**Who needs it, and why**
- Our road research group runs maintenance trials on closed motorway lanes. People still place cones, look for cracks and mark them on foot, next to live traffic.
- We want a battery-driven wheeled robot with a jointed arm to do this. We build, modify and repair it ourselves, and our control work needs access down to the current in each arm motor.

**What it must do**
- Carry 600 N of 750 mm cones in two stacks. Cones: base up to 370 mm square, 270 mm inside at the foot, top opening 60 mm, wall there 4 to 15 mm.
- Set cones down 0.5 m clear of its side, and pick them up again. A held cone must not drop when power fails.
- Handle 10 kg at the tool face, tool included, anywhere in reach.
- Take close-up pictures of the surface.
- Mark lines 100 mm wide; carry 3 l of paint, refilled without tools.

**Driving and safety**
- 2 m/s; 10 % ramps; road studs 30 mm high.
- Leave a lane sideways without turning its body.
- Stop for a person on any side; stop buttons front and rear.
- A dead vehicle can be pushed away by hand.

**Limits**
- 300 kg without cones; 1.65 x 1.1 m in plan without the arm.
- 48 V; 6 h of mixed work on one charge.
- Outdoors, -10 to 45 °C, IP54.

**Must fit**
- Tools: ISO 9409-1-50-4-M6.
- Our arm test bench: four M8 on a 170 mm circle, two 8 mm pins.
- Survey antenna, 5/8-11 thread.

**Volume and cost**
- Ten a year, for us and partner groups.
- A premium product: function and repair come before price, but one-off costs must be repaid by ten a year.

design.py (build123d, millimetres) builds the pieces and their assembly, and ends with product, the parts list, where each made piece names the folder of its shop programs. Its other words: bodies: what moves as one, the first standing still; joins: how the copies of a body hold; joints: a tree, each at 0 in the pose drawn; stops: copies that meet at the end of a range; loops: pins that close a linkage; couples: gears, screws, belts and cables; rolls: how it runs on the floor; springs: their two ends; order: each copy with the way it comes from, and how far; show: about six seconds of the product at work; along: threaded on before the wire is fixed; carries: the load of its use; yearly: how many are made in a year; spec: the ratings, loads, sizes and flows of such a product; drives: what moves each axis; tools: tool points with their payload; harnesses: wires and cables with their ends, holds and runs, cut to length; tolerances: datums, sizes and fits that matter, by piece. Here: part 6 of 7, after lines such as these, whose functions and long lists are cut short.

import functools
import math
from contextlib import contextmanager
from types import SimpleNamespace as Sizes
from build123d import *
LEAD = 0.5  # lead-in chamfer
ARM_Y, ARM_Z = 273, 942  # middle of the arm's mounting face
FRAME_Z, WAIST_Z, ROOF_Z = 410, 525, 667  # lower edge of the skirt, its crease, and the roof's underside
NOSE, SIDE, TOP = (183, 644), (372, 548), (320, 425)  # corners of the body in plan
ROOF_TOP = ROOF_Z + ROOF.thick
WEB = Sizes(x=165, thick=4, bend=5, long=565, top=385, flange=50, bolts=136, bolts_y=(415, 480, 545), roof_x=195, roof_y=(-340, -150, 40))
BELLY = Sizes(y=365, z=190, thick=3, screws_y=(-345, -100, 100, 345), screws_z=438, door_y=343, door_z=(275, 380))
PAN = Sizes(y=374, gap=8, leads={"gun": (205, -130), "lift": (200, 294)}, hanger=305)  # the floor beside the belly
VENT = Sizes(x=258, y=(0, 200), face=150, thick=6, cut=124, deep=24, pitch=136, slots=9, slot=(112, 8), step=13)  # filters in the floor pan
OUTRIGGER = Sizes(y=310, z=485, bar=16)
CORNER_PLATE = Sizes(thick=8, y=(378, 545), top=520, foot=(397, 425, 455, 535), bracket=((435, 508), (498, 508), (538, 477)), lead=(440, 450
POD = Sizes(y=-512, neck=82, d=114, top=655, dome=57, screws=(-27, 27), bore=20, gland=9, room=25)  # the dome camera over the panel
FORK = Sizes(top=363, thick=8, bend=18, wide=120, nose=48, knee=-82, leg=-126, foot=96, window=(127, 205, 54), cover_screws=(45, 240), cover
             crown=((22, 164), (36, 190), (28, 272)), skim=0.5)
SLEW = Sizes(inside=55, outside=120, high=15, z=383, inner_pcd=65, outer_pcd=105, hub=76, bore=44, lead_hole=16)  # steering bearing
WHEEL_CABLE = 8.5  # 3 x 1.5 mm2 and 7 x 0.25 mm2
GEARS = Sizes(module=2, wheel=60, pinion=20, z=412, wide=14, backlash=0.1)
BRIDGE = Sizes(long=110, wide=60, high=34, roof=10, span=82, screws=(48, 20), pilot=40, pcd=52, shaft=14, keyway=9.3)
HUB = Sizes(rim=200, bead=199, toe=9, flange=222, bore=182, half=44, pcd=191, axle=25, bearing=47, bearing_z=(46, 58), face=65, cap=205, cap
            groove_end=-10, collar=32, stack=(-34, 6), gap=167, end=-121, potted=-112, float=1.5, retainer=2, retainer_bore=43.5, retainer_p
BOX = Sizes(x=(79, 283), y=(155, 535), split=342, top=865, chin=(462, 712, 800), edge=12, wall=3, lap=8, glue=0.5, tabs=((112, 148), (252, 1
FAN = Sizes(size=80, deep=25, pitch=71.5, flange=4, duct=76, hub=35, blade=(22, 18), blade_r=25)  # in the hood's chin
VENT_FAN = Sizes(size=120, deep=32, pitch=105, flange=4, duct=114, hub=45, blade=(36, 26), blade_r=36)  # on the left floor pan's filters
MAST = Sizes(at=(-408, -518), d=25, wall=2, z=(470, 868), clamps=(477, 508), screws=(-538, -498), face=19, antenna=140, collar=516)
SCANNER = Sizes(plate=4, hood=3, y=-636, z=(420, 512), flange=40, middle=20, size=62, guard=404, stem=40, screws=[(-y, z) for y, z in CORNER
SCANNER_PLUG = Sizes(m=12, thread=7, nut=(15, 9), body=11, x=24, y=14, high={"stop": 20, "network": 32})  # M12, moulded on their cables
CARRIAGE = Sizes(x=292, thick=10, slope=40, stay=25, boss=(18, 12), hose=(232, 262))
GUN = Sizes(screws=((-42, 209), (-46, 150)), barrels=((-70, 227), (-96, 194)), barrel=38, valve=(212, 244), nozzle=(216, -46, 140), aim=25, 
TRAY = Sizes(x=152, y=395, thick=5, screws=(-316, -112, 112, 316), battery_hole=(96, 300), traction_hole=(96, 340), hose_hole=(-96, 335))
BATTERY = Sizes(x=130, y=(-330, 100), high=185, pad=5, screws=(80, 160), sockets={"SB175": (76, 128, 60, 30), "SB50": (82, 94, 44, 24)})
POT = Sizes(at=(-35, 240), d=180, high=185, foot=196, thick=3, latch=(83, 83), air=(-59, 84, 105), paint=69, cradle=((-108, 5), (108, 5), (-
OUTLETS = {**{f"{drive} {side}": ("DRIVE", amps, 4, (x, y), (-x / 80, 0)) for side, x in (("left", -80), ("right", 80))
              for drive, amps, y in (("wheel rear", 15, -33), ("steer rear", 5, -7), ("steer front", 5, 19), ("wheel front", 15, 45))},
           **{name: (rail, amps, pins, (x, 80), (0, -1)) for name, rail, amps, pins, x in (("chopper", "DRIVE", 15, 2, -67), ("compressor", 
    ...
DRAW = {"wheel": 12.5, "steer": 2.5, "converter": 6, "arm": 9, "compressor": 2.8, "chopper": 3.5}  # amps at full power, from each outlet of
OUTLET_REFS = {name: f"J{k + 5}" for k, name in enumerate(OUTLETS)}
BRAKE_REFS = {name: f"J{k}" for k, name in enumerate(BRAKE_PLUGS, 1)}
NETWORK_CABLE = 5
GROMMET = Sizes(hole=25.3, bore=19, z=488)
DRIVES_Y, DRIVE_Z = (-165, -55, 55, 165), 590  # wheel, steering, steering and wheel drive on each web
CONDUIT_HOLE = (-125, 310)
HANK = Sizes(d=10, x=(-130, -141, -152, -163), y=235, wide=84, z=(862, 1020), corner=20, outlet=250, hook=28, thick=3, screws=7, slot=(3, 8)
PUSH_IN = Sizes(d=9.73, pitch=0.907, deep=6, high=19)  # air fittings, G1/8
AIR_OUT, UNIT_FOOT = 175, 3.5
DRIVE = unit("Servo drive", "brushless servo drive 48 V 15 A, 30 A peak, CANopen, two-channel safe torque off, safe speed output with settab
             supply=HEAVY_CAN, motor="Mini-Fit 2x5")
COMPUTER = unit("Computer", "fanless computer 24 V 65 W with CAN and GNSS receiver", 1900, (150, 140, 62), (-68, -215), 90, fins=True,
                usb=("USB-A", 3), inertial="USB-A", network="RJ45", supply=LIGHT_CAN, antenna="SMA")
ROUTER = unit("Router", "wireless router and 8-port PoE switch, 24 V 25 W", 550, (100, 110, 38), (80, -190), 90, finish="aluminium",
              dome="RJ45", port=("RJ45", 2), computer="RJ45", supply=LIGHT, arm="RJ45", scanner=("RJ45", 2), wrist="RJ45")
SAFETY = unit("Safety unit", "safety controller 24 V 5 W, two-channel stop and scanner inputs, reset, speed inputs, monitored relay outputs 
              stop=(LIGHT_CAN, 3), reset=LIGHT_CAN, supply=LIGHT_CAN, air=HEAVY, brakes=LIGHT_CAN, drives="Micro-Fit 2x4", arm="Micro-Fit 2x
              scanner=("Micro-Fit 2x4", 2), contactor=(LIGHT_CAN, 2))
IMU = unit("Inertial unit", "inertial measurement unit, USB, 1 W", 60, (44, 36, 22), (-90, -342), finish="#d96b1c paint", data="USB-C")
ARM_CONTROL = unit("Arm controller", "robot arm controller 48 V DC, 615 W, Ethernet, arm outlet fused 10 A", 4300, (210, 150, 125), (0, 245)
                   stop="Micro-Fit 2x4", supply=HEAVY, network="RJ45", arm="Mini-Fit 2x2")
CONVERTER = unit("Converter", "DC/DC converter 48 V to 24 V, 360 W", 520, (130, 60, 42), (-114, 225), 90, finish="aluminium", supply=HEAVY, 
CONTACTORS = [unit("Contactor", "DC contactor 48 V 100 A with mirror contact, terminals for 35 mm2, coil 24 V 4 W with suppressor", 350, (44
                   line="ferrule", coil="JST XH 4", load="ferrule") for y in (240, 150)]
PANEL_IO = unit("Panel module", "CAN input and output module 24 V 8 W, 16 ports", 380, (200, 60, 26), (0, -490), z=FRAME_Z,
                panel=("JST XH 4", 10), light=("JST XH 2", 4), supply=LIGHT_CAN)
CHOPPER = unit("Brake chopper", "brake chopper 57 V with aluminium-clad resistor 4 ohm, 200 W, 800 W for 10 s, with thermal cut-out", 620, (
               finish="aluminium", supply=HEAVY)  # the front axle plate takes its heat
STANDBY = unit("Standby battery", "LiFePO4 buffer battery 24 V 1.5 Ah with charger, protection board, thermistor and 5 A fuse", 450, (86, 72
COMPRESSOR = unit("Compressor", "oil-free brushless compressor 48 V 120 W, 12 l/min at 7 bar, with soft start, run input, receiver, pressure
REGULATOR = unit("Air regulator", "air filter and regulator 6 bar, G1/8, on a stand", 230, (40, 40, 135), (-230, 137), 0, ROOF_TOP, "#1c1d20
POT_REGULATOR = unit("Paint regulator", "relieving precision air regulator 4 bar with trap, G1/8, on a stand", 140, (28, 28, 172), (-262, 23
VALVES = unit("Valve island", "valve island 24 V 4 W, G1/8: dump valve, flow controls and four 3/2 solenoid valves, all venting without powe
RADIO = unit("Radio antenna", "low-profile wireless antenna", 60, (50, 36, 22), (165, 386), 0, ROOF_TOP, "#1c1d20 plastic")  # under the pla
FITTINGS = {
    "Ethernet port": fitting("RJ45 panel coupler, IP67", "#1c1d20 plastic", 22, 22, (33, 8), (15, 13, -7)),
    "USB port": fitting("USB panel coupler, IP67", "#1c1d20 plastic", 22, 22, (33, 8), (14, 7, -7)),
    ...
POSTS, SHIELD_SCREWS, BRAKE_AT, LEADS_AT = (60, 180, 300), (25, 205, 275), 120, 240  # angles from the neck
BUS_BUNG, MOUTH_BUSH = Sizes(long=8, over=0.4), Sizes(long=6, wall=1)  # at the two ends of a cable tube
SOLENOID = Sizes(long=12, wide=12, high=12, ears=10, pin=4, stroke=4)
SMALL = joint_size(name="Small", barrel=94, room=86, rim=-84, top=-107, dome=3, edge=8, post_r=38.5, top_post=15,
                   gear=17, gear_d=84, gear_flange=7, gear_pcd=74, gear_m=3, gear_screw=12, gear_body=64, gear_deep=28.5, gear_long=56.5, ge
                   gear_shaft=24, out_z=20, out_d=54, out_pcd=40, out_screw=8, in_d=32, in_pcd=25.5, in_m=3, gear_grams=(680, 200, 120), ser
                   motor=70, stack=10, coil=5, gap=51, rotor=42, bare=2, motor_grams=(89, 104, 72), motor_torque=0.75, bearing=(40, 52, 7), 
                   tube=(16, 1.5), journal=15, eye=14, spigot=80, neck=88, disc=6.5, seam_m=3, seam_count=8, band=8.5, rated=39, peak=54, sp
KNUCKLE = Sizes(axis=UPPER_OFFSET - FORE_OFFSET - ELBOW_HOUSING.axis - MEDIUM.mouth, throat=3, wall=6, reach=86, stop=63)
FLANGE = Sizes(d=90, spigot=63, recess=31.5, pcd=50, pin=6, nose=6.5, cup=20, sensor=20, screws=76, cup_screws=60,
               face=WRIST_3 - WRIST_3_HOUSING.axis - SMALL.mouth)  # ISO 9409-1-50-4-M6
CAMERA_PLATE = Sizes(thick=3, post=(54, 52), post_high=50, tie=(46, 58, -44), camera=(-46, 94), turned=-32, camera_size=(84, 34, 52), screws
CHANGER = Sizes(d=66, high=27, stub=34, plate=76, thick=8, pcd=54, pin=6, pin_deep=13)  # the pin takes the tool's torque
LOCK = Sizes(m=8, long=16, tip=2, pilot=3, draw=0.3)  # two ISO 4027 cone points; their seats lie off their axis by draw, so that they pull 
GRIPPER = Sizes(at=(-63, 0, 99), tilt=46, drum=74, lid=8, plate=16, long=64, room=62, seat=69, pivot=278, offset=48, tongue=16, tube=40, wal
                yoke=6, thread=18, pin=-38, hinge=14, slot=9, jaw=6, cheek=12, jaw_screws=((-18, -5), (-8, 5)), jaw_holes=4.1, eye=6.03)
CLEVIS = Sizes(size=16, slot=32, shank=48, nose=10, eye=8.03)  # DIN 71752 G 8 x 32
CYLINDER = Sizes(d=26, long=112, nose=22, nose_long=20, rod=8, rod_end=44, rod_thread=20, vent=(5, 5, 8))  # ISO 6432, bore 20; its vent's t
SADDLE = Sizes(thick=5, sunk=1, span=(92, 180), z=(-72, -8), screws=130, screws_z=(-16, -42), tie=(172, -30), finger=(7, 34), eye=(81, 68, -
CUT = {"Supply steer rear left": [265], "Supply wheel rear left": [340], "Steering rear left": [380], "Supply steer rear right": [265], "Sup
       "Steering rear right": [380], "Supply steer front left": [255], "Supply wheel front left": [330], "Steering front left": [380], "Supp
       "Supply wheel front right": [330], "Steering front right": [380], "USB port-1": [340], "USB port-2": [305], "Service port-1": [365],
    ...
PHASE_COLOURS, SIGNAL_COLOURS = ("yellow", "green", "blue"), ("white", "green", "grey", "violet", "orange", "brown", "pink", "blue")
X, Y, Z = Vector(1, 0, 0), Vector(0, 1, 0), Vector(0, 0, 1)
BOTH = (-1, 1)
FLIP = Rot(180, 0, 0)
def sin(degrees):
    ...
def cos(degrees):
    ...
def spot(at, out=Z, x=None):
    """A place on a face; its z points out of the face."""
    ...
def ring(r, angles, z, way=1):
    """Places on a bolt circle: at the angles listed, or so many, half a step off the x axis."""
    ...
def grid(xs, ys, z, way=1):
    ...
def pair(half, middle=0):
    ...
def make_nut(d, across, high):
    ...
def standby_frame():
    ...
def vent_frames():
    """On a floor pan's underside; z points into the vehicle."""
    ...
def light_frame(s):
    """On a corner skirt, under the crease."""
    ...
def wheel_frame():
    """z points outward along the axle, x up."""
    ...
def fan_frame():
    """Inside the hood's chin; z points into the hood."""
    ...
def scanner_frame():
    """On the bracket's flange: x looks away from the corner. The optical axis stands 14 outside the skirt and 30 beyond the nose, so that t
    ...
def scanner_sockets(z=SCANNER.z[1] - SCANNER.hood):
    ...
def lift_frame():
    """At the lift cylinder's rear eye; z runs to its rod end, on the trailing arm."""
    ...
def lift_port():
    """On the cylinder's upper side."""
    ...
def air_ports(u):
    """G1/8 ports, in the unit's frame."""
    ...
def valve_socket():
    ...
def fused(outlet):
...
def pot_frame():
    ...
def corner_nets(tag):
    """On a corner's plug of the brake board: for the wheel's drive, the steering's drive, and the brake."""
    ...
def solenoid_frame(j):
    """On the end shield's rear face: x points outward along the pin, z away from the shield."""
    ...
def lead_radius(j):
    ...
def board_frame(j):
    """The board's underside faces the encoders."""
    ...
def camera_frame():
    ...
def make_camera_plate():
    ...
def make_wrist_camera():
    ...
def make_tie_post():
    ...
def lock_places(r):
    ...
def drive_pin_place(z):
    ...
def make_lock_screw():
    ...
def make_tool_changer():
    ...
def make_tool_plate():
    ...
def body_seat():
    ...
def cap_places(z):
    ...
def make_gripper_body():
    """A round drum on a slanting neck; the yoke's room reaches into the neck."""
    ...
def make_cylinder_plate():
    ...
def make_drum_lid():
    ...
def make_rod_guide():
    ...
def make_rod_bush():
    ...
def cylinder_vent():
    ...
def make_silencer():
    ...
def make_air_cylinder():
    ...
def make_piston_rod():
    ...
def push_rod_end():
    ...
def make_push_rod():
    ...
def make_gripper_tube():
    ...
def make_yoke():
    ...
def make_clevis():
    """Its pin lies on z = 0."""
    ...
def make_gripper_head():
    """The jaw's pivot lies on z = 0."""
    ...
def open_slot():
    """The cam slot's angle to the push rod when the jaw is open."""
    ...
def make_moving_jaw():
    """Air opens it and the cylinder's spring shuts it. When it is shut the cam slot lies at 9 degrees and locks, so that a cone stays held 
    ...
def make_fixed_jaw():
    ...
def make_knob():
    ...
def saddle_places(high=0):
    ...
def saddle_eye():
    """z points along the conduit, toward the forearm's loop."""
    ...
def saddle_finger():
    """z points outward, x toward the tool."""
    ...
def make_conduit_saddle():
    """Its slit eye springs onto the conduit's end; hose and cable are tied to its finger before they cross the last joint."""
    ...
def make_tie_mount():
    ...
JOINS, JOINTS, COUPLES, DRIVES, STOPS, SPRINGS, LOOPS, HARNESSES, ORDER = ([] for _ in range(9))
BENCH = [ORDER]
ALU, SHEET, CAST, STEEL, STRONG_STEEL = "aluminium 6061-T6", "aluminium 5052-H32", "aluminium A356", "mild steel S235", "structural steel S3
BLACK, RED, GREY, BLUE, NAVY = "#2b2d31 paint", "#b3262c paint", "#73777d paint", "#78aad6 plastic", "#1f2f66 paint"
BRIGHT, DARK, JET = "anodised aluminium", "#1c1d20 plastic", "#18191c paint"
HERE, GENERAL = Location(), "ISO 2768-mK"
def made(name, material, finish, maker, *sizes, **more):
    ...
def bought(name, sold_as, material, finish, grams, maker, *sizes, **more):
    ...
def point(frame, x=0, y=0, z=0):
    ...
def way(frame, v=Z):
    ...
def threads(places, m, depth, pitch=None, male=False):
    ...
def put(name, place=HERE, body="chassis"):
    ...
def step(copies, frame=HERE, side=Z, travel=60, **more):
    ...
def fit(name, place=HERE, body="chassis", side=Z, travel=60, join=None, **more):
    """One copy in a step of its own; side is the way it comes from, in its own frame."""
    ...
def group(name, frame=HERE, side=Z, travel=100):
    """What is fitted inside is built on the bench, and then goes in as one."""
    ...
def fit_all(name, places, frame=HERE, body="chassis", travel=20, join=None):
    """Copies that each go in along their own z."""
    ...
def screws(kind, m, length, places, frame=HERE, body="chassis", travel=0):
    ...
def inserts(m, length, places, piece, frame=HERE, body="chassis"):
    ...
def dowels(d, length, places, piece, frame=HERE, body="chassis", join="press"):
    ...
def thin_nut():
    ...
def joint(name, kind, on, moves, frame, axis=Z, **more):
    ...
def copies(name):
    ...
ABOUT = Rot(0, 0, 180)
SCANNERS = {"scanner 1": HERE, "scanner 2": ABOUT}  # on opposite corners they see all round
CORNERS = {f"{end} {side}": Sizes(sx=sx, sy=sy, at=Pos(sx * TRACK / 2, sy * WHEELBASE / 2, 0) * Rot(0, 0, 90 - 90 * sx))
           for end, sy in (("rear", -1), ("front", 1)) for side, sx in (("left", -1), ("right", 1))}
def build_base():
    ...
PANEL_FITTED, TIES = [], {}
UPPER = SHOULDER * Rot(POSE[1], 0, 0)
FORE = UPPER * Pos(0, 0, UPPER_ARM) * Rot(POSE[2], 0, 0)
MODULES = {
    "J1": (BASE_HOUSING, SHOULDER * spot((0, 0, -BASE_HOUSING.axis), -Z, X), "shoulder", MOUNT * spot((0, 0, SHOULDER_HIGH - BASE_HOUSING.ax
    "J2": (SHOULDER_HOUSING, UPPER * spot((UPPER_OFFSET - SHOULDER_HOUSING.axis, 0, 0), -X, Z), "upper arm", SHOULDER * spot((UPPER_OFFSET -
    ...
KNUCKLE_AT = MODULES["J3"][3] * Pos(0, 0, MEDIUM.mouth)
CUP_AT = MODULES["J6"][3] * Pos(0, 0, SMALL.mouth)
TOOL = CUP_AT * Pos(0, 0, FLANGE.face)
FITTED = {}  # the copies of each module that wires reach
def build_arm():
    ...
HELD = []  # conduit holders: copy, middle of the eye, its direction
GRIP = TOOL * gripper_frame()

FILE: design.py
def build_gripper(hand):
    g, cylinder = GRIPPER, "single-acting air cylinder ISO 6432, bore 20, stroke 25, 6 bar, spring return"
    back, pivot, pushed, yoke_z = GRIP * Pos(g.offset, 0), GRIP * Pos(0, 0, g.pivot), GRIP * Pos(0, 0, g.stroke), CYLINDER.rod_end - 15
    across, pin = pivot * Rot(90, 0, 0), g.pin + g.stroke
    body = fit(made("Gripper body", "PA12", DARK, make_gripper_body), GRIP, hand)
    inserts(4, 6, cap_places(g.plate), body, GRIP, hand)
    inserts(5, 8, ring(CHANGER.pcd / 2, (60, 120, 240, 300), body_seat(), -1), body, TOOL, hand)
    with group("gripper drive", GRIP, -Z, 260):
        plate = fit(made("Cylinder plate", ALU, JET, make_cylinder_plate, threads=threads([Pos(g.offset, 0, g.plate)], CYLINDER.nose, g.plate - g.lid, 1.5)), GRIP, hand)
        fit(made("Rod guide", "acetal (POM)", DARK, make_rod_guide), GRIP, hand, -Z, 20, (plate, "press"))
        fit(made("Drum lid", "PA12", "#34373d plastic", make_drum_lid), GRIP, hand, -Z, 20)
        fit(bought("Cylinder nut", "lock nut M22 x 1.5, 27 across, 8 high", "brass", "brass", 17, make_nut, CYLINDER.nose, 27, g.lid, threads=threads([Pos(0, 0, g.lid)], CYLINDER.nose, g.lid, 1.5)), back, hand, -Z, 20)
        barrel, piston = step([put(bought("Air cylinder", cylinder, "stainless steel", "stainless steel", 130, make_air_cylinder, threads=threads([FLIP], CYLINDER.nose, CYLINDER.nose_long, 1.5, True)
                                          + threads([cylinder_vent()], *CYLINDER.vent[:2])), back, hand),
                               put(bought("Piston rod", cylinder, "stainless steel", "steel", 45, make_piston_rod, threads=threads([Pos(0, 0, CYLINDER.rod_end)], 8, CYLINDER.rod_thread, male=True)), pushed * Pos(g.offset, 0), "push rod")], GRIP, -Z)
        fit(thin_nut(), pushed * Pos(g.offset, 0, yoke_z - 4), "push rod")
        with group("push rod", GRIP, Z, 200):
            rod = fit(made("Push rod", "stainless steel 304", "stainless steel", make_push_rod,
                           threads=threads([Pos(0, 0, push_rod_end()), Pos(0, 0, g.tail) * FLIP], g.rod, g.thread, male=True)), pushed, "push rod")
            fit(made("Yoke", "stainless steel 304", "stainless steel", make_yoke), pushed * Pos(0, 0, yoke_z), "push rod", -Z, 180, (rod, "solder"))  # silver brazed with a torch
        fit(thin_nut(), pushed * Pos(g.offset, 0, yoke_z + g.yoke), "push rod", travel=20)
        fit(bought("Release knob", "cylindrical knob 18, M8", "polyamide", "#3c48a8 plastic", 4, make_knob, threads=threads([Pos(0, 0, 10)], g.rod, 10)), pushed * Pos(0, 0, g.tail), "push rod", -Z, 20)
    screws("Button", 4, 20, cap_places(g.lid / 2), GRIP, hand)
    fit(bought("Silencer", "sintered bronze silencer M5", "brass", "brass", 3, make_silencer, threads=threads([HERE], CYLINDER.vent[0], CYLINDER.vent[1] - 1, male=True)), back * cylinder_vent(), hand, travel=10)
    fit(bought("Rod bush", "flanged plain bush 8 x 10 x 7.5, flange 15, plastic", "PA6", DARK, None, make_rod_bush), GRIP * Pos(0, 0, g.seat), hand, Z, 210, (body, "glue"))
    clevis = fit(bought("Clevis", "clevis DIN 71752 G 8 x 32", "steel", "zinc steel", 54, make_clevis, threads=threads([Pos(0, 0, -CLEVIS.slot)], g.rod, CLEVIS.shank - CLEVIS.slot)),
                 pivot * Pos(0, 0, pin), "push rod")
    tube = fit(made("Gripper tube", ALU, NAVY, make_gripper_tube), GRIP, hand, Z, 230, (body, "glue"))
    with group("jaws", GRIP):
        head = fit(made("Gripper head", "PA12", "#1f2f66 plastic", make_gripper_head), pivot, hand, join=(tube, "glue"))
        fit(made("Moving jaw", "stainless steel 304", BLACK, make_moving_jaw), across, "jaw", Y, 90)
        fit(made("Fixed jaw", "stainless steel 304", BLACK, make_fixed_jaw), across, hand, -X)
        dowels(6, 2 * g.cheek, [Pos(g.hinge, 0, -g.cheek)], head, across, hand, "glue")
        screws("Button", 4, 30, [Pos(*xy, g.cheek) for xy in g.jaw_screws], across, hand)
        fit_all(bought("Nut M4, thread lock", "ISO4032 M4", None, "zinc steel", None, make_nut, 4, 7, 3.2), [spot((*xy, -g.cheek), -Z) for xy in g.jaw_screws], across, hand)
    dowels(g.rod, CLEVIS.size, [Pos(0, pin, -CLEVIS.size / 2)], clevis, across, "push rod", "glue")
    BENCH[-1][-1]["travel"] = 40
    fit(made("Tool plate", ALU, JET, make_tool_plate), TOOL * Pos(0, 0, CAMERA_PLATE.thick), hand, -Z)
    screws("Countersunk", 5, 16, ring(CHANGER.pcd / 2, (60, 120, 240, 300), body_seat() - CHANGER.thick, -1), TOOL, hand)
    joint("grip", "slide", hand, "push rod", back, range=[-g.stroke, 0])
    joint("jaw", "hinge", hand, "jaw", across * Pos(g.hinge, 0))
    LOOPS.append({"between": ["jaw", "push rod"], "type": "slot", "at": point(pivot, z=pin), "axis": way(across), "along": way(pivot, (sin(open_slot()), 0, cos(open_slot())))})
    STOPS.extend({"joint": "grip", "at": end, "between": [piston, barrel]} for end in (-g.stroke, 0))
    DRIVES.append({"joint": "grip", "by": [barrel, piston], "rated": 160, "peak": 170, "speed": 100})


def build_tool():
    c, hand, (_, wrist, housing, *_) = CAMERA_PLATE, "wrist 3", MODULES["J6"]
    fit(made("Conduit saddle", "PA12", DARK, make_conduit_saddle), wrist, housing, Vector(cos(SADDLE.screws), sin(SADDLE.screws)), 40)
    screws("Button", 4, 10, saddle_places(SADDLE.thick - SADDLE.sunk), wrist, housing)
    with group("camera plate", TOOL):
        fit(made("Camera plate", SHEET, BLACK, make_camera_plate), TOOL, hand)
        fit(bought("Wrist camera", "depth camera, power over Ethernet, 5 W", "aluminium", "#1c1d20 paint", 190, make_wrist_camera,
                   threads=threads(grid(pair(c.screws), [0], 0), 4, 8)), TOOL * camera_frame(), hand, -Z)
        screws("Cap", 4, 10, grid(pair(c.screws), [0], c.thick), TOOL * camera_frame(), hand)
        fit(bought("Tie post", f"hexagon spacer M4 x {c.post_high}, 7 across, female", "aluminium", JET, None, make_tie_post, threads=threads([HERE], 4, 10)), TOOL * Pos(*c.post), hand, -Z)
        screws("Cap", 4, 10, [Pos(*c.post, c.thick)], TOOL, hand)
        TIES["hose"] = tie(TOOL * camera_frame() * spot((0, c.camera_size[1] / 2, -34), Y, X), "Wrist camera-1", hand)
    at = TOOL * Pos(0, 0, c.thick)
    with group("changer", TOOL):
        changer = fit(made("Tool changer", ALU, "#2456a4 paint", make_tool_changer), at, hand)
        dowels(FLANGE.pin, 20, ring(FLANGE.pcd / 2, [0], 9, -1), changer, at, hand)
        dowels(CHANGER.pin, 20, drive_pin_place(CHANGER.high - CHANGER.pin_deep), changer, at, hand)
    screws("Cap", 6, 20, ring(FLANGE.pcd / 2, 4, 8), at, hand)
    with group("gripper", TOOL):
        build_gripper(hand)
    lock = bought(f"Set screw M{LOCK.m}x{LOCK.long}, thread lock", f"set screw ISO 4027 M{LOCK.m} x {LOCK.long}, cone point, 45H", "steel", "black zinc steel", 4, make_lock_screw,
                  threads=threads([Pos(0, 0, LOCK.long)], LOCK.m, LOCK.long - (LOCK.m - LOCK.tip) / 2, male=True))
    fit_all(lock, lock_places((CHANGER.stub - LOCK.m + LOCK.tip) / 2 + LOCK.draw), at, hand, 25)


# ================================================================ Wiring
# Rails: DRIVE, 48 V 60 A behind the battery's 70 A fuse and two contactors in series, feeds the eight servo drives: 4 x 12.5 A for the wheels, 4 x 2.5 A for the steering.
# The chopper on it takes what the motors give back when the battery is full or cut off.
# BAT, 48 V 21 A behind its 25 A fuse, feeds converter, arm controller, charge socket, and the compressor with its fan.
# +24V, 15 A from the converter, feeds computer, router, safety unit, panel module, filter fans and brake board: 6 A, and 8.5 A while the brakes pull in.
# AIR is +24V behind the safety unit's contacts, 0.3 A; it feeds the valves, lets the compressor run, and switches the drives' precharge. Each branch has its fuse on the power board.
# Wheel motors with their Hall encoders, and steering motors with their encoders, each have a drive and a harness ("Wheel", "Steering"); CAN comes with the supply.
# The wheels' spring brakes hang on the brake board ("Stop"), behind one contact of the safety unit in each pole; no drive can feed them.
# The three stop buttons and both scanners reach the safety unit on two channels. It opens those contacts, takes both torque-off lines from all eight drives, drops both contactors, stops the arm and vents the air.
# It reads the mirror contacts and the brakes' feed back; the blue button resets it, AIR a second before the contactors.
# It also selects the scanners' field: 1.8 m all round for travel; 0.3 m while the wheel drives at rear right and front left report under 0.3 m/s, and for work, with the brakes shut.
# Those at rear left and front right report under 2.1 m/s; from a second after the contactors close, the lack of either report stops the vehicle.
# With the small field it holds the arm to its reduced, force-limited mode. Cones are set down 0.6 m from the skirt, outside that field.
# A dead vehicle is pushed or towed with the orange button held: while the drives' torque is off, it puts the brakes on the standby battery.
# The arm controller sends 48 V, 8 A, and RS-485 from joint board to joint board ("Arm bus") and on to the force sensor; each board drives its motor and brake, and carries its encoder heads.
# The elbow's board has a fuse for the thinner wires of the wrist. The key switch turns the battery on.
# Air goes from the compressor through regulator and valve island to the gripper, to the gun's pilot piston, to the marking unit's lift cylinder, and through its own regulator to the paint pot.
# The pot's pressure sprays the paint, and takes 3.5 l/min of the compressor's 12; gun, lift and gripper take under 0.2 l a stroke.
# The other buttons, lamps, meter and status lights hang on the panel module. The router feeds both cameras; the conduit takes camera cable and gripper air to the tool.
THREADED = {"fitted_in_place": True}  # the crimped contacts pass the bore, and then go into their housing


def end(copy, by, frame, **more):
    return {"on": copy, "by": by, "at": point(frame), "out": way(frame), "row": way(frame, X), **more}


def port(u, name, fitted=None):
    copy, at = fitted or (f"{u.name}-1", unit_frame(u))
    return end(copy, u.ports[name], at * port_places(u)[name], keyed="coded and labelled")


def air(u, name):
    return end(TIES[u.name, name], "fitting", unit_frame(u) * air_ports(u)[name] * Pos(0, 0, PUSH_IN.high))


def outlet(name):
    return {"board": "Power board-1", "ref": OUTLET_REFS.get(name, name), "keyed": "coding pins"}


def brake_plug(name):
    return {"board": "Brake board-1", "ref": BRAKE_REFS[name], "keyed": "coded and labelled"}


def harness(name, after, ends, runs, **more):
    """Puts the free length before the points that follow each end or hold."""
    lengths = iter(CUT.get(name, ()))
    cut = lambda via: [x for k, p in enumerate(via) for x in ([p, next(lengths, 0)] if isinstance(p, str) and k < len(via) - 1 else [p if isinstance(p, str) else list(p)])]
    runs = [{**run, "via": cut(run["via"])} if isinstance(run, dict) else cut(run) for run in runs]
    HARNESSES.append({"name": name, **({"after": after} if after else {}), "ends": ends, "runs": runs, **{k: v for k, v in more.items() if v}})


def pin_to_pin(wires):
    """Single wires; each is net, wire and amps."""
    return [[net, f"a.{k}", f"b.{k}", wire, amps] for k, (net, wire, amps) in enumerate(wires, 1)]


def loom(name, after, a, b, wires, via=(), cover=None, holds=None):
    run = ["a", *via, "b"]
    harness(name, after, {"a": a, "b": b}, [{"via": run, "cover": cover} if cover else run], holds=holds, wires=pin_to_pin(wires))


def cable(name, after, a, b, kind, d, via=(), holds=None, **more):
    harness(name, after, {"a": a, "b": b}, [["a", *via, "b"]], holds=holds, cables=[{"kind": kind, "d": d, "from": "a", "to": "b", **more}])


def motor_cable(d, mm2, amps, fine, nets):
    """A hybrid servo cable from a to b: one jacket round the three phases and, under their own screen, the twisted fine cores of encoder and brake."""
    inside = [(net, f"{colour} {mm2} mm2", amps) for net, colour in zip("UVW", PHASE_COLOURS)] + [(net, f"{colour} {fine} mm2", 0.4) for net, colour in zip(nets.split(), SIGNAL_COLOURS)]
    return {"kind": f"{len(inside)}x{fine} screened robot cable, three of its cores {mm2} mm2", "d": d, "from": "a", "to": "b", "cores": [[net, str(k), str(k), *core] for k, (net, *core) in enumerate(inside, 1)]}


def cores(*nets):
    """Of a jacketed cable, pin to pin; each is net and amps."""
    return [[net, str(k), str(k), colour, amps] for k, ((net, amps), colour) in enumerate(zip(nets, ("brown", "blue", "white", "black", "grey", "pink", "violet", "orange")), 1)]


def supply(net, gauge, amps, wire="silicone"):
    return [(net, f"AWG{gauge} {wire} red", amps), ("GND", f"AWG{gauge} {wire} black", amps)]


def signals(nets, wire="AWG24 silicone", amps=0.1):
    return [(net, f"{wire} {colour}", amps) for net, colour in zip(nets.split(), SIGNAL_COLOURS)]

def phases(gauge, amps):
    return [(net, f"AWG{gauge} silicone {colour}", amps) for net, colour in zip("UVW", PHASE_COLOURS)]


def tie(at, on, body="chassis", high=9):
    """A cable tie on a mount that is stuck to a face; the bundle runs along x."""
    name = bought("Tie mount", "self-adhesive cable tie mount 20 x 20", "PA6", DARK, 1, make_tie_mount)
    return {"tie": fit(name, at, body, travel=12, join=(on, "glue")), "at": point(at, z=high), "along": way(at, X)}


def outrigger_tie(sx, sy, x):
    return tie(spot((sx * x, sy * OUTRIGGER.y, OUTRIGGER.z + OUTRIGGER.bar / 2), Z, Y), f"Outrigger-{2 - sx + (sx * sy > 0)}")


def through_web(sx, y):
    """Outward through a grommet."""
    return [(sx * x, y, GROMMET.z) for x in (WEB.x - 22, WEB.x + 18)]


def wire_corner(tag):
    c, f = CORNERS[tag], FORK
    (steer, wheel), bay = c.drives, lambda x, y, z: (c.sx * x, c.sy * y, z)
    for name, drive, y, gauge in (("steer", steer, DRIVES_Y[2], 18), ("wheel", wheel, DRIVES_Y[3], 14)):
        plugs = [plug | {"amps": 16} for plug in (outlet(f"{name} {tag}"), port(DRIVE, "supply", drive))]  # MSTB 2,5 HC
        loom(f"Supply {name} {tag}", drive[0], *plugs, supply(fused(f"{name} {tag}"), gauge, DRAW[name]) + signals("CAN_H CAN_L", "AWG22 silicone"),
             [*through_web(c.sx, c.sy * y), bay(232, y, 530)], "twisted")
    harness(f"Steering {tag}", wheel[0], {"a": end(c.motor, "lead", c.motor_at * spot((-BRIDGE.wide / 2 - 8, 0, 112), -X, Y)), "b": port(DRIVE, "motor", steer)},
            [["a", bay(285, 250, 570), bay(262, 95, 605), "b"]], cables=[motor_cable(6, 0.5, 2.5, 0.14, "+5V 0V CLOCK+ CLOCK- DATA+ DATA-")])
    groove = c.at * wheel_frame() * Pos(HUB.groove_floor + HUB.groove / 2, 0)
    lead, web = motor_cable(WHEEL_CABLE, 1.5, 10, 0.25, "+5V 0V HALL_U HALL_V HALL_W BRAKE+ BRAKE-"), f"Frame web-{1 + (c.sx < 0)}"
    pins = [f"drive.{k}" for k in range(1, 9)] + ["brake.1", "brake.2"]
    brake = lambda out: end(web, "JST SM 2", spot(bay(WEB.x + 9, 218, 570), out, Y))
    # Clip and gland turn with the fork, so the bend between them is at rest; the steering's twist goes into the long arch from the gland to the frame.
    # The jacket ends before the drive, and the brake's cores go on to a plug of their own.
    harness(f"Wheel {tag}", wheel[0],
            {"a": end(c.stator, "lead", groove * spot((0, 0, -42), -Z, Y), pitch=0.5), "b": {"by": "strip", "at": list(bay(240, 150, 611)), "along": [-c.sx, c.sy, 0]},
             "drive": port(DRIVE, "motor", wheel) | THREADED | {"amps": 13}, "brake": brake(Z) | THREADED | {"mates": f"Stop {tag}.brake"}},  # Mini-Fit Plus HCS contacts
            [["a", "axle", *(point(c.at, *p) for p in ((f.leg - 17, 6, 186), (f.leg - 17, 24, 225), (f.leg - 14, 16, 270), (f.leg - 10, 0, 312))), "fork",
              *(point(c.at, *p) for p in ((f.knee, 0, f.top + 6), (-SLEW.hub / 2, 0, f.top + 8), (-12, 0, SLEW.z), (0, 0, GEARS.z))), "gear",
              bay(280, 505, 500), bay(225, 490, 532), bay(195, 400, 535), bay(180, 300, 518), "frame", bay(240, 120, 535), "b"], ["b", "drive"], ["b", bay(205, 215, 620), "brake"]],
            holds={"axle": {"by": c.potting, "at": point(groove, z=HUB.potted + 2), "along": way(groove, -Z)}, "fork": c.clip, "gear": c.gland, "frame": c.frame_tie},
            cables=[lead], wires=[[net, f"b.{k}", pin, "{1} {2} {0}".format(*core.split()), amps] for (net, k, _, core, amps), pin in zip(lead["cores"], pins)])
    stop = lambda drive: end(drive[0], "JST XH 4", drive[1] * stop_socket(), keyed="by its length")
    ends = {"wheel": stop(wheel), "steer": stop(steer), "brake": brake(-Z) | {"mates": f"Wheel {tag}.brake"}}
    leads = [(net, f"{name}.{k}") for name, nets in zip(ends, corner_nets(tag)) for k, net in enumerate(nets, 1)]
    across = [(-60, c.sy * 108, 590), bay(115, 112, 525)] if c.sx > 0 else [bay(112, 120, 520)]
    harness(f"Stop {tag}", wheel[0], {"board": brake_plug(tag), **ends},
            [{"via": ["board", *across, *through_web(c.sx, c.sy * DRIVES_Y[3]), "fork"], "cover": "yellow sleeve"}, ["fork", "wheel"], ["fork", "steer"], ["fork", "brake"]],
            holds={"fork": {"at": list(bay(208, 185, 515)), "along": [0, 0, 1]}},
            wires=[[net, f"board.{k}", to, f"AWG22 silicone {colour}", 0.4 if "BRAKE" in net else 0.05] for k, ((net, to), colour) in enumerate(zip(leads, SIGNAL_COLOURS + ("red",)), 1)])


def wire_brakes():
    after = "Brake board-1"
    loom("Supply brakes", after, outlet("brakes"), brake_plug("supply"), supply(fused("brakes"), 20, 1.2), cover="twisted")
    loom("Brake stop", after, brake_plug("contacts"), port(SAFETY, "brakes"), signals(f"{fused('brakes')} LIFT SINK GND", "AWG20 silicone", 1.6), [(-60, -130, 585), (30, -280, 560)], "yellow sleeve")
    loom("Drive stop", after, brake_plug("signals"), port(SAFETY, "drives"), signals("STO_A STO_B GND LIFTED SLOW1 SLOW2 SLOW3 SLOW4"), [(-50, -110, 600), (50, -270, 570)], "yellow sleeve")
    loom("Standby", after, brake_plug("standby"), port(STANDBY, "supply", ("Standby battery-1", standby_frame())), supply(fused("brakes"), 20, 0.3) + supply("STANDBY", 20, 1), cover="sleeve")
    loom("Supply chopper", after, outlet("chopper") | {"amps": 16}, port(CHOPPER, "supply") | {"amps": 16}, supply(fused("chopper"), 14, DRAW["chopper"]), [(-84, 150, 535), (-84, 300, 525), (-55, 400, 505)], "twisted")


def wire_tray():
    bench, (x, y), (tx, ty) = "Contactor-2", TRAY.battery_hole, TRAY.traction_hole
    terminal = lambda ref: outlet(ref) | {"out": [0, 0, 1]}
    contactor = lambda k, name: port(CONTACTORS[k - 1], name, (f"Contactor-{k}", unit_frame(CONTACTORS[k - 1])))
    heavy = lambda net, a, b, colour: [net, a, b, f"25 mm2 silicone {colour}", 60]
    loom("Battery", "@electronics", end("Battery-1", "SB50", battery_socket("SB50")), terminal("J1"), supply("BAT", 10, 21),
         [(110, 240, 295), (x, y, 385), (x, y, 470), (84, 265, 530), (82, 180, 540), (60, 110, 535)], "sleeve")
    harness("Traction", "@electronics", {"battery": end("Battery-1", "SB175", battery_socket("SB175")), "line": contactor(1, "line"), "load": contactor(2, "load"), "board": terminal("J3")},
            [["battery", (84, 280, 325), (tx, ty, 385), (tx, ty, 450), "fork"], ["fork", (98, 295, 560), "line"], ["fork", (92, 280, 590), (82, 168, 575), "board"], ["load", (85, 108, 545), "board"]],
            holds={"fork": {"at": [tx, ty, 490], "along": [0, 0, 1]}},
            wires=[heavy("TRACTION", "battery.1", "line.1", "red"), heavy("GND", "battery.2", "board.2", "black"), heavy("DRIVE", "load.1", "board.1", "orange")])
    harness("Contactor link", bench, {"a": contactor(1, "load"), "b": contactor(2, "line")}, [["a", (100, 195, 545), "b"]], wires=[heavy("LINK", "a.1", "b.1", "red")])
    loom("Converter output", bench, port(CONVERTER, "output"), outlet("J2"), supply("+24V", 14, 8.5), [(-95, 120, 510), (-20, 10, 505)], "twisted")
    for name, u, gauge, amps in (("converter", CONVERTER, 16, DRAW["converter"]), ("arm", ARM_CONTROL, 14, DRAW["arm"]), ("computer", COMPUTER, 18, 3), ("router", ROUTER, 20, 1), ("safety", SAFETY, 20, 1)):
        loom(f"Supply {name}", bench, outlet(name), port(u, "supply"), (supply(fused(name), gauge, amps) + signals("CAN_H CAN_L"))[:OUTLETS[name][2]], cover="twisted")
    for k, u in enumerate(CONTACTORS, 1):
        loom(f"Contactor coil {k}", bench, port(SAFETY, f"contactor {k}"), contactor(k, "coil"), signals(f"COIL{k}+ COIL{k}- MIRROR{k}A MIRROR{k}B", "AWG22 silicone", 0.2),
             [(115, -240, 535), (135, 90, 505), (142, u.at[1] - 40, 500)], "sleeve")
    loom("Air stop", bench, outlet("J4"), port(SAFETY, "air"), [("+24V", "AWG14 silicone red", 0.3), ("AIR", "AWG14 silicone orange", 0.3)], [(12, -120, 520), (20, -260, 545)], "twisted")
    loom("Arm stop", bench, port(SAFETY, "arm"), port(ARM_CONTROL, "stop"), signals("STOP_A1 STOP_A2 STOP_B1 STOP_B2 REDUCED_A1 REDUCED_A2 REDUCED_B1 REDUCED_B2"), [(40, -240, 545), (30, 110, 570)], "sleeve")
    cable("Arm network", "@electronics", port(ROUTER, "arm"), port(ARM_CONTROL, "network"), "Cat6", NETWORK_CABLE, [(50, -60, 545), (0, 150, 580)])
    cable("Computer network", bench, port(ROUTER, "computer"), port(COMPUTER, "network"), "Cat6", NETWORK_CABLE)
    cable("Inertial unit", bench, port(IMU, "data"), port(COMPUTER, "inertial"), "USB cable", 3.5)
    for k, (vent, y) in enumerate(zip(vent_frames(), DRIVES_Y[1::-1]), 1):
        loom(f"Supply fan {k}", "Servo drive-8", end(f"Filter fan-{k}", "lead", ABOUT * vent * spot((-VENT_FAN.size / 2, 0, VENT.deep + VENT_FAN.deep - 2), -X, Y)), outlet(f"fan {k}"),
             supply(fused(f"fan {k}"), 22, 0.2), through_web(-1, y)[::-1], "twisted")


def wire_covers():
    rear, count = "@Rear cover", {}
    for copy, kind, at in PANEL_FITTED:
        back, sx = at * spot((0, 0, -FITTINGS[kind].deep), -Z, X), math.copysign(1, at.position.X)
        family = "usb" if kind in ("USB port", "Service port") else {"Ethernet port": "port", "Emergency stop button": "stop", "Blue button": "reset", "Orange button": "release",
                                                                     "Charge socket": "charge", "Blank plug": None}.get(kind, "panel")
        count[family] = count.get(family, 0) + 1
        name = f"{family} {count[family]}"
        if family == "port":
            cable(copy, rear, end(copy, "RJ45", back), port(ROUTER, name), "Cat6", NETWORK_CABLE, [(-90 + 25 * count[family], -400, 555), (20, -300, 560)])
        elif family == "usb":
            cable(copy, rear, end(copy, "USB-A", back), port(COMPUTER, name), "USB cable", 4, [(at.position.X / 2 - 10, -400, 520)])
        elif family == "stop":
            after, via = (rear, [(sx * 200, -480, 535), (sx * 60, -410, 540)]) if at.position.Y < 0 else ("@Front cover", [(-10, 480, 520), (-50, 385, 575), (-50, 168, 585), (-10, -250, 560)])
            loom(copy, after, end(copy, "screw", back, pitch=4), port(SAFETY, name), signals("A1 A2 B1 B2", "AWG22 silicone"), via, "yellow sleeve")
        elif family == "reset":
            loom(copy, rear, end(copy, "solder", back, pitch=2.5), port(SAFETY, family), signals("RESET_A RESET_B 0V LAMP"), [(-50, -480, 500), (-20, -400, 550)], "sleeve")
        elif family == "release":
            loom(copy, rear, end(copy, "solder", back, pitch=2.5), brake_plug(family), signals("BUTTON RELEASE GND LAMP", "AWG22 silicone"), [(-40, -480, 505), (-60, -390, 560), (-80, -120, 615)], "sleeve")
        elif family == "charge":
            loom(copy, rear, outlet("charger"), end(copy, "solder", back, pitch=8), supply(fused("charger"), 14, 10), [(10, 20, 530), (5, -380, 525)], "twisted")
        elif kind == "Key switch":
            x, y = TRAY.battery_hole
            cable(copy, rear, end(copy, "solder", back, pitch=2.5), end("Battery-1", "JST XH 2", Pos(0, 0, BELLY.z + BELLY.thick + BATTERY.pad) * battery_remote()), "2x0.25 cable", 3.8,
                  [(80, -400, 555), (70, -100, 565), (90, 170, 565), (x + 12, y, 530), (x + 3, y + 5, 470), (x + 3, y + 5, 385), (x + 10, 230, 335)],
                  cores=cores(("ON", 0.01), ("ON_RETURN", 0.01)))
        elif family:
            loom(copy, rear, end(copy, "solder", back, pitch=2.5), port(PANEL_IO, name), signals("+24V IO 0V LAMP")[:FITTINGS[kind].wires], cover="sleeve")
    loom("Supply panel", "Panel module-1", outlet("panel"), port(PANEL_IO, "supply"), supply(fused("panel"), 20, 1) + signals("CAN_H CAN_L"), [(10, -140, 495), (-32, -320, 505), (-20, -410, 490)], "twisted")
    cable("Dome camera", rear, end("Dome camera-1", "lead", spot((0, POD.y, POD.top), -Z, X)), port(ROUTER, "dome") | THREADED, "Cat6", NETWORK_CABLE,
          ["gland", (20, -430, 550), (90, -300, 560)], {"gland": TIES["gland", "dome"]})
    for k, (turned, s) in enumerate(((t, s) for t in (HERE, ABOUT) for s in BOTH), 1):
        via = [(s * 235, -555, 495), (s * 140, -530, 485)] if turned is HERE else [(-s * 235, 555, 495), (-s * 148, 480, 495), "front", "middle", "rear"]
        holds = turned is ABOUT and dict(zip(via[2:], TIES["light", -s]))
        loom(f"Status light {k}", "@Front cover", end(f"Status light-{k}", "lead", turned * light_frame(s) * FLIP), port(PANEL_IO, f"light {k}") | THREADED, signals("+24V LIGHT"), via, "sleeve", holds)
    y, z = SCANNER.leads
    for k, (name, turned) in enumerate(SCANNERS.items(), 1):
        leads = [(end(f"Laser scanner-{k}", "M12 8", turned * scanner_frame() * place * Pos(0, 0, high), drawn=f"Scanner {lead} plug-{k}"),
                  [point(turned, *p) for p in ((380 + 6 * s, -615, 556 + 6 * s), (392, -540, 540 + 4 * s), (398, -450, 538 + 5 * s), (412, y - 50, z + 14 + 5 * s), (SIDE[0], y, z + 4 * s), (260, -215, 470 + 4 * s),
                                               *through_web(1, DRIVES_Y[0])[::-1])] + [(-80, 80, 535), (30, -110, 560)] * (k - 1))
                 for s, place, (lead, high) in zip(BOTH, scanner_sockets(), SCANNER_PLUG.high.items())]
        cable(f"Scanner stop {k}", "@" + name, leads[0][0], port(SAFETY, name) | THREADED, "8x0.14 grey cable", 4.9, [*leads[0][1], (90, -260, 550)],
              cores=cores((f"SCANNER{k}_24V", 0.2), ("GND", 0.2), *((f"{net}{k}{channel}", 0.02) for net in ("FIELD", "SELECT", "NOT_SELECT") for channel in "AB")))
        cable(f"Scanner network {k}", "@" + name, leads[1][0], port(ROUTER, name) | THREADED, "green Cat6", NETWORK_CABLE, leads[1][1] + [(100, -175, 535)] * (2 - k))
    cable("Antenna", "@mast", end("GNSS antenna-1", "lead", spot((*MAST.at, MAST.z[1] + 24), -Z, X)), port(COMPUTER, "antenna") | THREADED, "coax", 2.8,
          [(*MAST.at, MAST.z[0]), (MAST.at[0], -480, 450), (-SIDE[0], -CORNER_PLATE.lead[0], CORNER_PLATE.lead[1]), (-346, -420, 462), (-342, -370, 492), "frame", *through_web(-1, DRIVES_Y[0])[::-1]], {"frame": TIES["antenna"]})


def wire_roof():
    down = lambda sx: ["gland", (sx * WEB.x, 290, 580), (sx * 85, 170, 565), (sx * 75, 0, 530)]
    gland = lambda line: {"gland": TIES["gland", line]}
    side = lambda u, by, at, out: end(f"{u.name}-1", by, spot(at, out))
    cx, cy = COMPRESSOR.at
    cable("Supply compressor", "@roof", side(COMPRESSOR, "lead", (cx + COMPRESSOR.size[1] / 2, cy + 50, ROOF_TOP + 89), X), outlet("compressor") | THREADED, "3x0.75 cable", 6,
          [*down(1)[:-1], (0, 110, 555)], gland("compressor"), cores=cores((fused("compressor"), DRAW["compressor"]), ("GND", DRAW["compressor"]), ("RUN", 0.01)))
    cable("Supply valves", "@roof", end("Valve island-1", "M8 4", unit_frame(VALVES) * valve_socket()), outlet("valves") | THREADED, "4x0.34 screened cable", 6,
          [(-115, 205, 750), "gland", (-100, 215, 590), *down(-1)[2:]], gland("valves"),
          cores=cores((fused("valves"), 0.2), ("GND", 0.2), ("CAN_H", 0.1), ("CAN_L", 0.1)))
    loom("Hood fan", "@hood", end("Hood fan-1", "lead", fan_frame() * spot((FAN.size / 2, 0, FAN.deep - 2), X, Y)), end("Compressor-1", "JST XH 2", unit_frame(COMPRESSOR) * fan_socket()),
         supply("FAN", 22, 0.1), [(235, 440, 790)], "twisted")
    cable("Radio", "@roof", side(RADIO, "lead", (*RADIO.at, ROOF_TOP + RADIO.size[2]), Z), end("Router-1", "SMA", unit_frame(ROUTER) * radio_socket(), fitted_in_place=True), "coax", 2.8,
          [(208, 380, 740), *down(1), (110, -100, 500)], gland("radio"))
    (hx, hy), (gy, gz), thin, thick = TRAY.hose_hole, CARRIAGE.hose, ("blue PU hose 6x4", 6), ("blue PU hose 8x6", 8)
    through_pan = lambda line: [(*PAN.leads[line], FRAME_Z + z) for z in (10, -30)]
    cable("Air main", "@roof", side(COMPRESSOR, "fitting", (AIR_OUT, cy - COMPRESSOR.size[0] / 2, ROOF_TOP + 25), -Y), air(REGULATOR, "in"), *thick,
          [(AIR_OUT, BOX.y[0] + 5, ROOF_TOP + 25), (110, 122, 705), (-70, 128, 735)])
    cable("Air to valves", "@roof", air(REGULATOR, "out"), air(VALVES, "in"), *thick, [(-295, 150, 800), (-285, 166, 842), (-252, 180, 855), (-216, 188, 835)])
    cable("Air to paint regulator", "@roof", air(VALVES, "pot"), air(POT_REGULATOR, "in"), *thin, [(-200, 300, 830), (-232, 340, 832), (-260, 322, 796)])
    cable("Air to paint", "@roof", air(POT_REGULATOR, "out"), end("Paint pot-1", "fitting", pot_frame() * Pos(*POT.air), after="Thumb screw M5x10-1"), *thin,
          ["gland", (-WEB.x, 325, 565), (hx, hy, 490), (hx, hy, 385)], gland("pot"))
    cable("Air to gun", "@roof", air(VALVES, "gun"), end("Marking gun-1", "fitting", spot(GUN.air, -Y)), *thin,
          [(-190, 275, 846), (-205, 345, 815), "gland", (-WEB.x, 322, 600), (0, 335, 615), (WEB.x, 300, 595), (225, 215, 490), (190, 110, 458), "web", (200, -95, 458), *through_pan("gun"), (214, -178, 290), (224, -165, 240)],
          gland("gun") | {"web": TIES["gun"]})
    cable("Air to lift", "@roof", air(VALVES, "lift"), end("Lift cylinder-1", "fitting", lift_frame() * lift_port()), *thin,
          [(-205, 295, 824), (-240, 360, 790), "gland", (-WEB.x, 335, 585), (0, 345, 603), (WEB.x, 310, 582), (215, 285, 500), *through_pan("lift"), (235, 270, 300)], gland("lift"))
    cable("Paint", "Thumb screw M5x10-1", end("Paint pot-1", "fitting", pot_frame() * spot((POT.d / 2 + 35, 0, POT.paint), X)), end("Marking gun-1", "fitting", spot(GUN.paint, Y)),
          "black PA hose 10x8", 10, [(WEB.x - 15, gy, gz), (WEB.x + 15, gy - 3, gz), (222, 170, 240), (222, 70, 170)])


def wire_base():
    for tag in CORNERS:
        wire_corner(tag)
    wire_tray()
    wire_brakes()
    wire_covers()
    wire_roof()


def board_plug(tag, ref):
    return {"board": FITTED[tag].board, "ref": ref, "keyed": "by its length"}


def from_plug(tag, ref):
    """The arch from a plug over to its notch in the board's edge."""
    j, at = MODULES[tag][0].j, MODULES[tag][1] * board_frame(MODULES[tag][0].j)
    r, angle = j.plugs[ref]
    high = 11.5 if j is SMALL or ref == "J4" else 18
    arch = [] if ref == "J3" else [((r + j.notch) / 2, high + j.loop / 2), (j.notch, high)]  # the motor's plug lies flat
    return [point(at * Rot(0, 0, angle), x, 0, z) for x, z in (*arch, (j.notch, -3))]


def through_joint(name, after, tag, far, via, wires, lead=None):
    """The bus is tied to a post beside its plug and gripped by the bung in the output. Between them its four fine-stranded wires lie loose,
    in half a turn over the board and down the cable tube, and each takes the joint's twist by itself."""
    h, at, *_ = MODULES[tag]
    j, parts = h.j, FITTED[tag]
    (r, angle), high, beside = j.plugs["J1"], 9.5 if j is SMALL else 22, j.post_r - 3.4 - j.bus / 2
    over = lambda radius, turned, z: point(at * board_frame(j) * Rot(0, 0, angle + turned), radius, 0, z)
    holds = {"post": {"tie": parts.post, "at": over(beside, 0, high), "along": way(at * board_frame(j) * Rot(0, 0, angle) * Rot(-40, 0, 0), Y)},
             "bung": {"by": parts.bung, "at": point(at, z=j.out_z + j.disc - LEAD - BUS_BUNG.long / 2), "along": way(at)}}
    loose = ["a", over(r + 5, -15, high + 10), over(beside - 3, -18, high + 8), "post", over(0.85 * beside, 40, 0.7 * high), over(0.55 * beside, 85, high + 3), over(0.15 * beside, 110, high / 2), over(0, 0, -12), "bung"]
    runs, more = lead or ([{"via": ["bung", *via, "b"], "cover": "twisted"}], {})
    harness(name, after, {"a": board_plug(tag, "J1") | THREADED, "b": far}, [loose, *runs], holds=holds | more, wires=pin_to_pin(wires))


def arm_lead():
    """Runs and holds from the base joint to the controller. The hank's length lets the arm run on a bench beside the vehicle."""
    h, (rear, front), (low, top) = HANK, pair(HANK.wide / 2, HANK.y), HANK.z
    holds, r = {"adapter": TIES["gland", "adapter"], "gland": TIES["gland", "arm"]}, h.corner
    outside = ["adapter", (-58, 132, 912), (-92, 132, 900), (-122, 165, 912)]
    for k, x in enumerate(h.x, 1):
        holds[f"turn {k}"] = {"tie": "Cable hook-1", "at": [x, h.y, top], "along": list(Y)}
        down = [(x, front, top), (x, front, low + 1.5 * r)]
        under = [(x - 3, front - r, low), (x - 8, rear + r, low), (x - 11, rear, low + 1.5 * r)]
        outside += [(x, rear, top), f"turn {k}", *down, *under * (k < len(h.x))]
    return [{"via": ["bung", (0, ARM_Y, ARM_Z + 20), (-14, ARM_Y - 40, ARM_Z - 18), "adapter"], "cover": "twisted"}, {"via": [*outside, "gland"], "cover": "conduit 6.5", "dressed": True},
            {"via": ["gland", (-110, 275, 600), (-60, 290, 610), "b"], "cover": "twisted"}], holds


def by_neck(tag):
    h, at, *_ = MODULES[tag]
    return [*from_plug(tag, "J2"), point(at, h.floor + 3.5, 0, h.j.seat - 8), *([point(at, h.reach + 20, 0, -h.axis)] if h.tube else [])]


def wire_arm():
    for tag, (h, at, *_) in MODULES.items():
        j, parts = h.j, FITTED[tag]
        leads = at * Rot(0, 0, LEADS_AT) * spot((lead_radius(j), 0, j.stator - j.stack - j.coil), -Z, Y)
        loom(f"{tag} motor", f"@{tag} board", board_plug(tag, "J3") | THREADED, end(parts.coils, "lead", leads), phases(j.gauge, j.amps), from_plug(tag, "J3"))
        loom(f"{tag} brake", f"@{tag} board", board_plug(tag, "J4"), end(parts.solenoid, "lead", at * solenoid_frame(j) * spot((min(j.notch - j.star - 1.5, SOLENOID.long - 1), 0, SOLENOID.high), Z, Y)),
             signals("+12V BRAKE", "AWG26 silicone", 0.2), from_plug(tag, "J4"))
    bus = lambda gauge, amps, net="+48V": supply(net, gauge, amps, "PTFE flex") + signals("BUS_A BUS_B", f"AWG{22 if amps > 2.5 else 26} PTFE flex")
    through_joint("Arm bus 1", "@J1", "J1", port(ARM_CONTROL, "arm") | THREADED, [], bus(16, 8), arm_lead())
    through_joint("Arm bus 2", "@J2", "J2", board_plug("J1", "J2"), by_neck("J1")[::-1], bus(16, 6.5))
    loom("Arm bus 3", "@J3", board_plug("J2", "J2"), board_plug("J3", "J2"), bus(16, 4.5), by_neck("J2") + by_neck("J3")[::-1], "twisted")
    through_joint("Arm bus 4", "@J4", "J3", board_plug("J4", "J2"), [point(KNUCKLE_AT, KNUCKLE.stop, 0, KNUCKLE.axis), *by_neck("J4")[::-1]], bus(22, 3, "WRIST>+48V"))
    through_joint("Arm bus 5", "@J5", "J4", board_plug("J5", "J2"), by_neck("J5")[::-1], bus(22, 2.2))
    through_joint("Arm bus 6", "@J6", "J5", board_plug("J6", "J2"), by_neck("J6")[::-1], bus(22, 1.4))
    through_joint("Arm bus 7", "@tool flange", "J6", end("Force sensor-1", "JST XH 4", CUP_AT * spot((0, 0, FLANGE.cup + 12), -Z, X)), [], bus(22, 0.6))


def wire_outside():
    roof, finger, eye = Pos(*CONDUIT_HOLE, ROOF_TOP), MODULES["J6"][1] * saddle_finger(), MODULES["J6"][1] * saddle_eye()
    (_, guide, up), *clips = HELD
    holds = {"roof": {"by": "Conduit gland-1", "at": point(roof, z=17), "along": way(roof)}, "strap": TIES["hose"], "gland": TIES["gland", "gripper"],
             **{f"clip {k}": {"by": copy, "at": at, "along": along} for k, (copy, at, along) in enumerate(clips, 2)},
             "saddle": {"by": "Conduit saddle-1", "at": point(eye), "along": way(eye)}, "finger": {"tie": "Conduit saddle-1", "at": point(finger, -9.5, 0, 26), "along": way(finger)},
             "tool": {"tie": "Tie post-1", "at": point(TOOL, *CAMERA_PLATE.tie), "along": way(TOOL, (0.63, 0.75, 0.17))}}
    on = lambda frame, *points: [point(frame, *p) for p in points]
    # The conduit slides in its guide on the upper arm, so that the elbow draws what it needs from the bow ahead of the arm's foot. The hanging loop follows J4 and J5.
    # Beyond the saddle, hose and cable go on side by side in a free loop, which winds round the tool flange with J6.
    conduit = ["roof", (-60, 370, 770), (-100, 575, 770), (-80, 635, 910), (70, 490, 1025), (95, 345, 1105), *on(spot(guide, up), *((0, 0, z) for z in (-20, 80, 170))),
               *on(UPPER, (182, -92, 531), (176, -76, 645), (176, -20, 700), (176, 51, 705)), *on(FORE, (100, -130, 145)), "clip 2", *on(FORE, (50, -55, 280), (-10, -62, 330), (-75, -80, 368)), "clip 3",
               *on(FORE, (-285, 99, 634), (-259, 222, 737), (-176, 229, 818), (-77, 131, 848), (5, -27, 803)), "saddle"]
    round_wrist = lambda *places: [point(MODULES["J6"][1] * Rot(0, 0, angle), r, 0, z) for angle, r, z in places]
    bare = ["saddle", *round_wrist((57, 66, -44), (62, 62, -14), (105, 60, -18), (150, 60, -38)), "finger",
            *round_wrist((172, 189, -58), (172, 301, -66), (172, 366, 16), (163, 291, 88), (146, 182, 63)), "tool"]
    camera = TOOL * camera_frame() * spot((CAMERA_PLATE.camera_size[0] / 2, -6, -26), X, Z)
    cylinder = GRIP * spot((GRIPPER.offset, 0, -CYLINDER.long - 16), -Z, X)
    harness("Tool conduit", None, {"router": port(ROUTER, "wrist") | THREADED, "valve": air(VALVES, "gripper"), "camera": end("Wrist camera-1", "lead", camera), "cylinder": end("Air cylinder-1", "fitting", cylinder)},
            [["router", (-20, -40, 555), (-70, 168, 570), (-120, 280, 600), "roof"],
             ["valve", (-200, 250, 865), (-225, 310, 835), "gland", (-WEB.x - 15, 318, 590), "roof"],
             {"via": conduit, "cover": "conduit 18.4"}, bare, ["tool", point(TOOL, 18, 50, -38), "camera"],
             ["tool", *on(TOOL, (14, 66, -38), (0, 94, -35)), "strap", *on(TOOL, (-90, 128, -36), (-140, 60, -30)), "cylinder"]],
            holds=holds, cables=[{"kind": "grey Cat6 robot cable", "d": 5, "from": "router", "to": "camera"}, {"kind": "white PU hose 6x4", "d": 6, "from": "valve", "to": "cylinder"}])


build_base()
build_arm()
build_tool()
wire_base()
wire_arm()
wire_outside()

if __name__ == "__main__":
    assembly = Compound(children=[
        *copies("Frame web"),  # Frame web
        *copies("Bulkhead"),  # Bulkhead
        *copies("Clinch nut M6"),  # Clinch nut M6
        *copies("Clinch nut M5"),  # Clinch nut M5
        *copies("Clinch nut M8"),  # Clinch nut M8
        *copies("Outrigger"),  # Outrigger
        *copies("Cap screw M6x16, thread lock"),  # Cap screw M6x16, thread lock
        *copies("Belly"),  # Belly
        *copies("Pot cradle"),  # Pot cradle
        *copies("Button screw M5x16, thread lock"),  # Button screw M5x16, thread lock
        *copies("Arm stay"),  # Arm stay
        *copies("Cap screw M8x20, thread lock"),  # Cap screw M8x20, thread lock
        *copies("Link stay"),  # Link stay
        *copies("Cylinder stay"),  # Cylinder stay
        *copies("Grommet for 3 mm"),  # Grommet for 3 mm
        *copies("Battery guide"),  # Battery guide
        *copies("Battery"),  # Battery
        *copies("Button screw M6x16, thread lock"),  # Button screw M6x16, thread lock
        *copies("Button screw M6x12, thread lock"),  # Button screw M6x12, thread lock
        *copies("Axle plate"),  # Axle plate
        *copies("Tow eye"),  # Tow eye
        *copies("Floor strip"),  # Floor strip
        *copies("Steering bearing outer ring"),  # Steering bearing outer ring
        *copies("Steering bearing inner ring"),  # Steering bearing inner ring
        *copies("Cap screw M5x20, thread lock"),  # Cap screw M5x20, thread lock
        *copies("Steering gear"),  # Steering gear
        *copies("Cable gland M16 on 8.5"),  # Cable gland M16 on 8.5
        *copies("Gland nut M16"),  # Gland nut M16
        *copies("Cap screw M5x25, thread lock"),  # Cap screw M5x25, thread lock
        *copies("Motor bridge"),  # Motor bridge
        *copies("Steering motor"),  # Steering motor
        *copies("Steering motor shaft"),  # Steering motor shaft
        *copies("Cap screw M5x16, thread lock"),  # Cap screw M5x16, thread lock
        *copies("Pinion key"),  # Pinion key
        *copies("Steering pinion"),  # Steering pinion
        *copies("Cap screw M5x45, thread lock"),  # Cap screw M5x45, thread lock
        *copies("Fork spacer"),  # Fork spacer
        *copies("Edge bush"),  # Edge bush
        *copies("Fork"),  # Fork
        *copies("Cable clip"),  # Cable clip
        *copies("Button screw M5x8, thread lock"),  # Button screw M5x8, thread lock
        *copies("Axle carrier"),  # Axle carrier
        *copies("Guide rod"),  # Guide rod
        *copies("Rebound washer"),  # Rebound washer
        *copies("Rod block"),  # Rod block
        *copies("Guide bush"),  # Guide bush
        *copies("Rod wiper"),  # Rod wiper
        *copies("Bump stop"),  # Bump stop
        *copies("Bump buffer"),  # Bump buffer
        *copies("Suspension spring"),  # Suspension spring
        *copies("Spring seat"),  # Spring seat
        *copies("Cap screw M8x25, thread lock"),  # Cap screw M8x25, thread lock
        *copies("Leg guard"),  # Leg guard
        *copies("Button screw M4x10, thread lock"),  # Button screw M4x10, thread lock
        *copies("Button screw M4x6, thread lock"),  # Button screw M4x6, thread lock
        *copies("Cap screw M5x35, thread lock"),  # Cap screw M5x35, thread lock
        *copies("Hub drum"),  # Hub drum

        *copies("Hub stator"),  # Hub stator
        *copies("Hub magnet ring"),  # Hub magnet ring
        *copies("Hub inner end winding"),  # Hub inner end winding
        *copies("Hub outer end winding"),  # Hub outer end winding
        *copies("Hub brake magnet"),  # Hub brake magnet
        *copies("Hub brake disc"),  # Hub brake disc
        *copies("Wheel axle"),  # Wheel axle
        *copies("Axle potting"),  # Axle potting
        *copies("Outer hub cover"),  # Outer hub cover
        *copies("Wheel bearing outer ring"),  # Wheel bearing outer ring
        *copies("Wheel bearing inner ring"),  # Wheel bearing inner ring
        *copies("Bearing retainer"),  # Bearing retainer
        *copies("Button screw M4x8, thread lock"),  # Button screw M4x8, thread lock
        *copies("Button screw M4x16, thread lock"),  # Button screw M4x16, thread lock
        *copies("Inner hub cover"),  # Inner hub cover
        *copies("Tyre"),  # Tyre
        *copies("Tyre valve"),  # Tyre valve
        *copies("Rim ring"),  # Rim ring
        *copies("Button screw M4x20, thread lock"),  # Button screw M4x20, thread lock
        *copies("Hub lip seal"),  # Hub lip seal
        *copies("Seal sleeve"),  # Seal sleeve
        *copies("Axle key"),  # Axle key
        *copies("Hub cap"),  # Hub cap
        *copies("Axle nut, thread lock"),  # Axle nut, thread lock
        *copies("Web sealant"),  # Web sealant
        *copies("Right floor pan"),  # Right floor pan
        *copies("Clinch nut M4"),  # Clinch nut M4
        *copies("Pan seal"),  # Pan seal
        *copies("Outlet filter"),  # Outlet filter
        *copies("Button screw M4x12, thread lock"),  # Button screw M4x12, thread lock
        *copies("Pan spacer"),  # Pan spacer
        *copies("Cap screw M5x80, thread lock"),  # Cap screw M5x80, thread lock
        *copies("Left floor pan"),  # Left floor pan
        *copies("Filter fan"),  # Filter fan
        *copies("Filter fan rotor"),  # Filter fan rotor
        *copies("Grommet for 2 mm"),  # Grommet for 2 mm
        *copies("Trailing arm"),  # Trailing arm
        *copies("Pivot bush"),  # Pivot bush
        *copies("Rod end spacer"),  # Rod end spacer
        *copies("Lift cylinder"),  # Lift cylinder
        *copies("Lift rod"),  # Lift rod
        *copies("Thin nut M8, thread lock"),  # Thin nut M8, thread lock
        *copies("Rod end"),  # Rod end
        *copies("Rod end ball"),  # Rod end ball
        *copies("Cap screw M8x60, thread lock"),  # Cap screw M8x60, thread lock
        *copies("Gun plate"),  # Gun plate
        *copies("Link boss"),  # Link boss
        *copies("Marking gun"),  # Marking gun
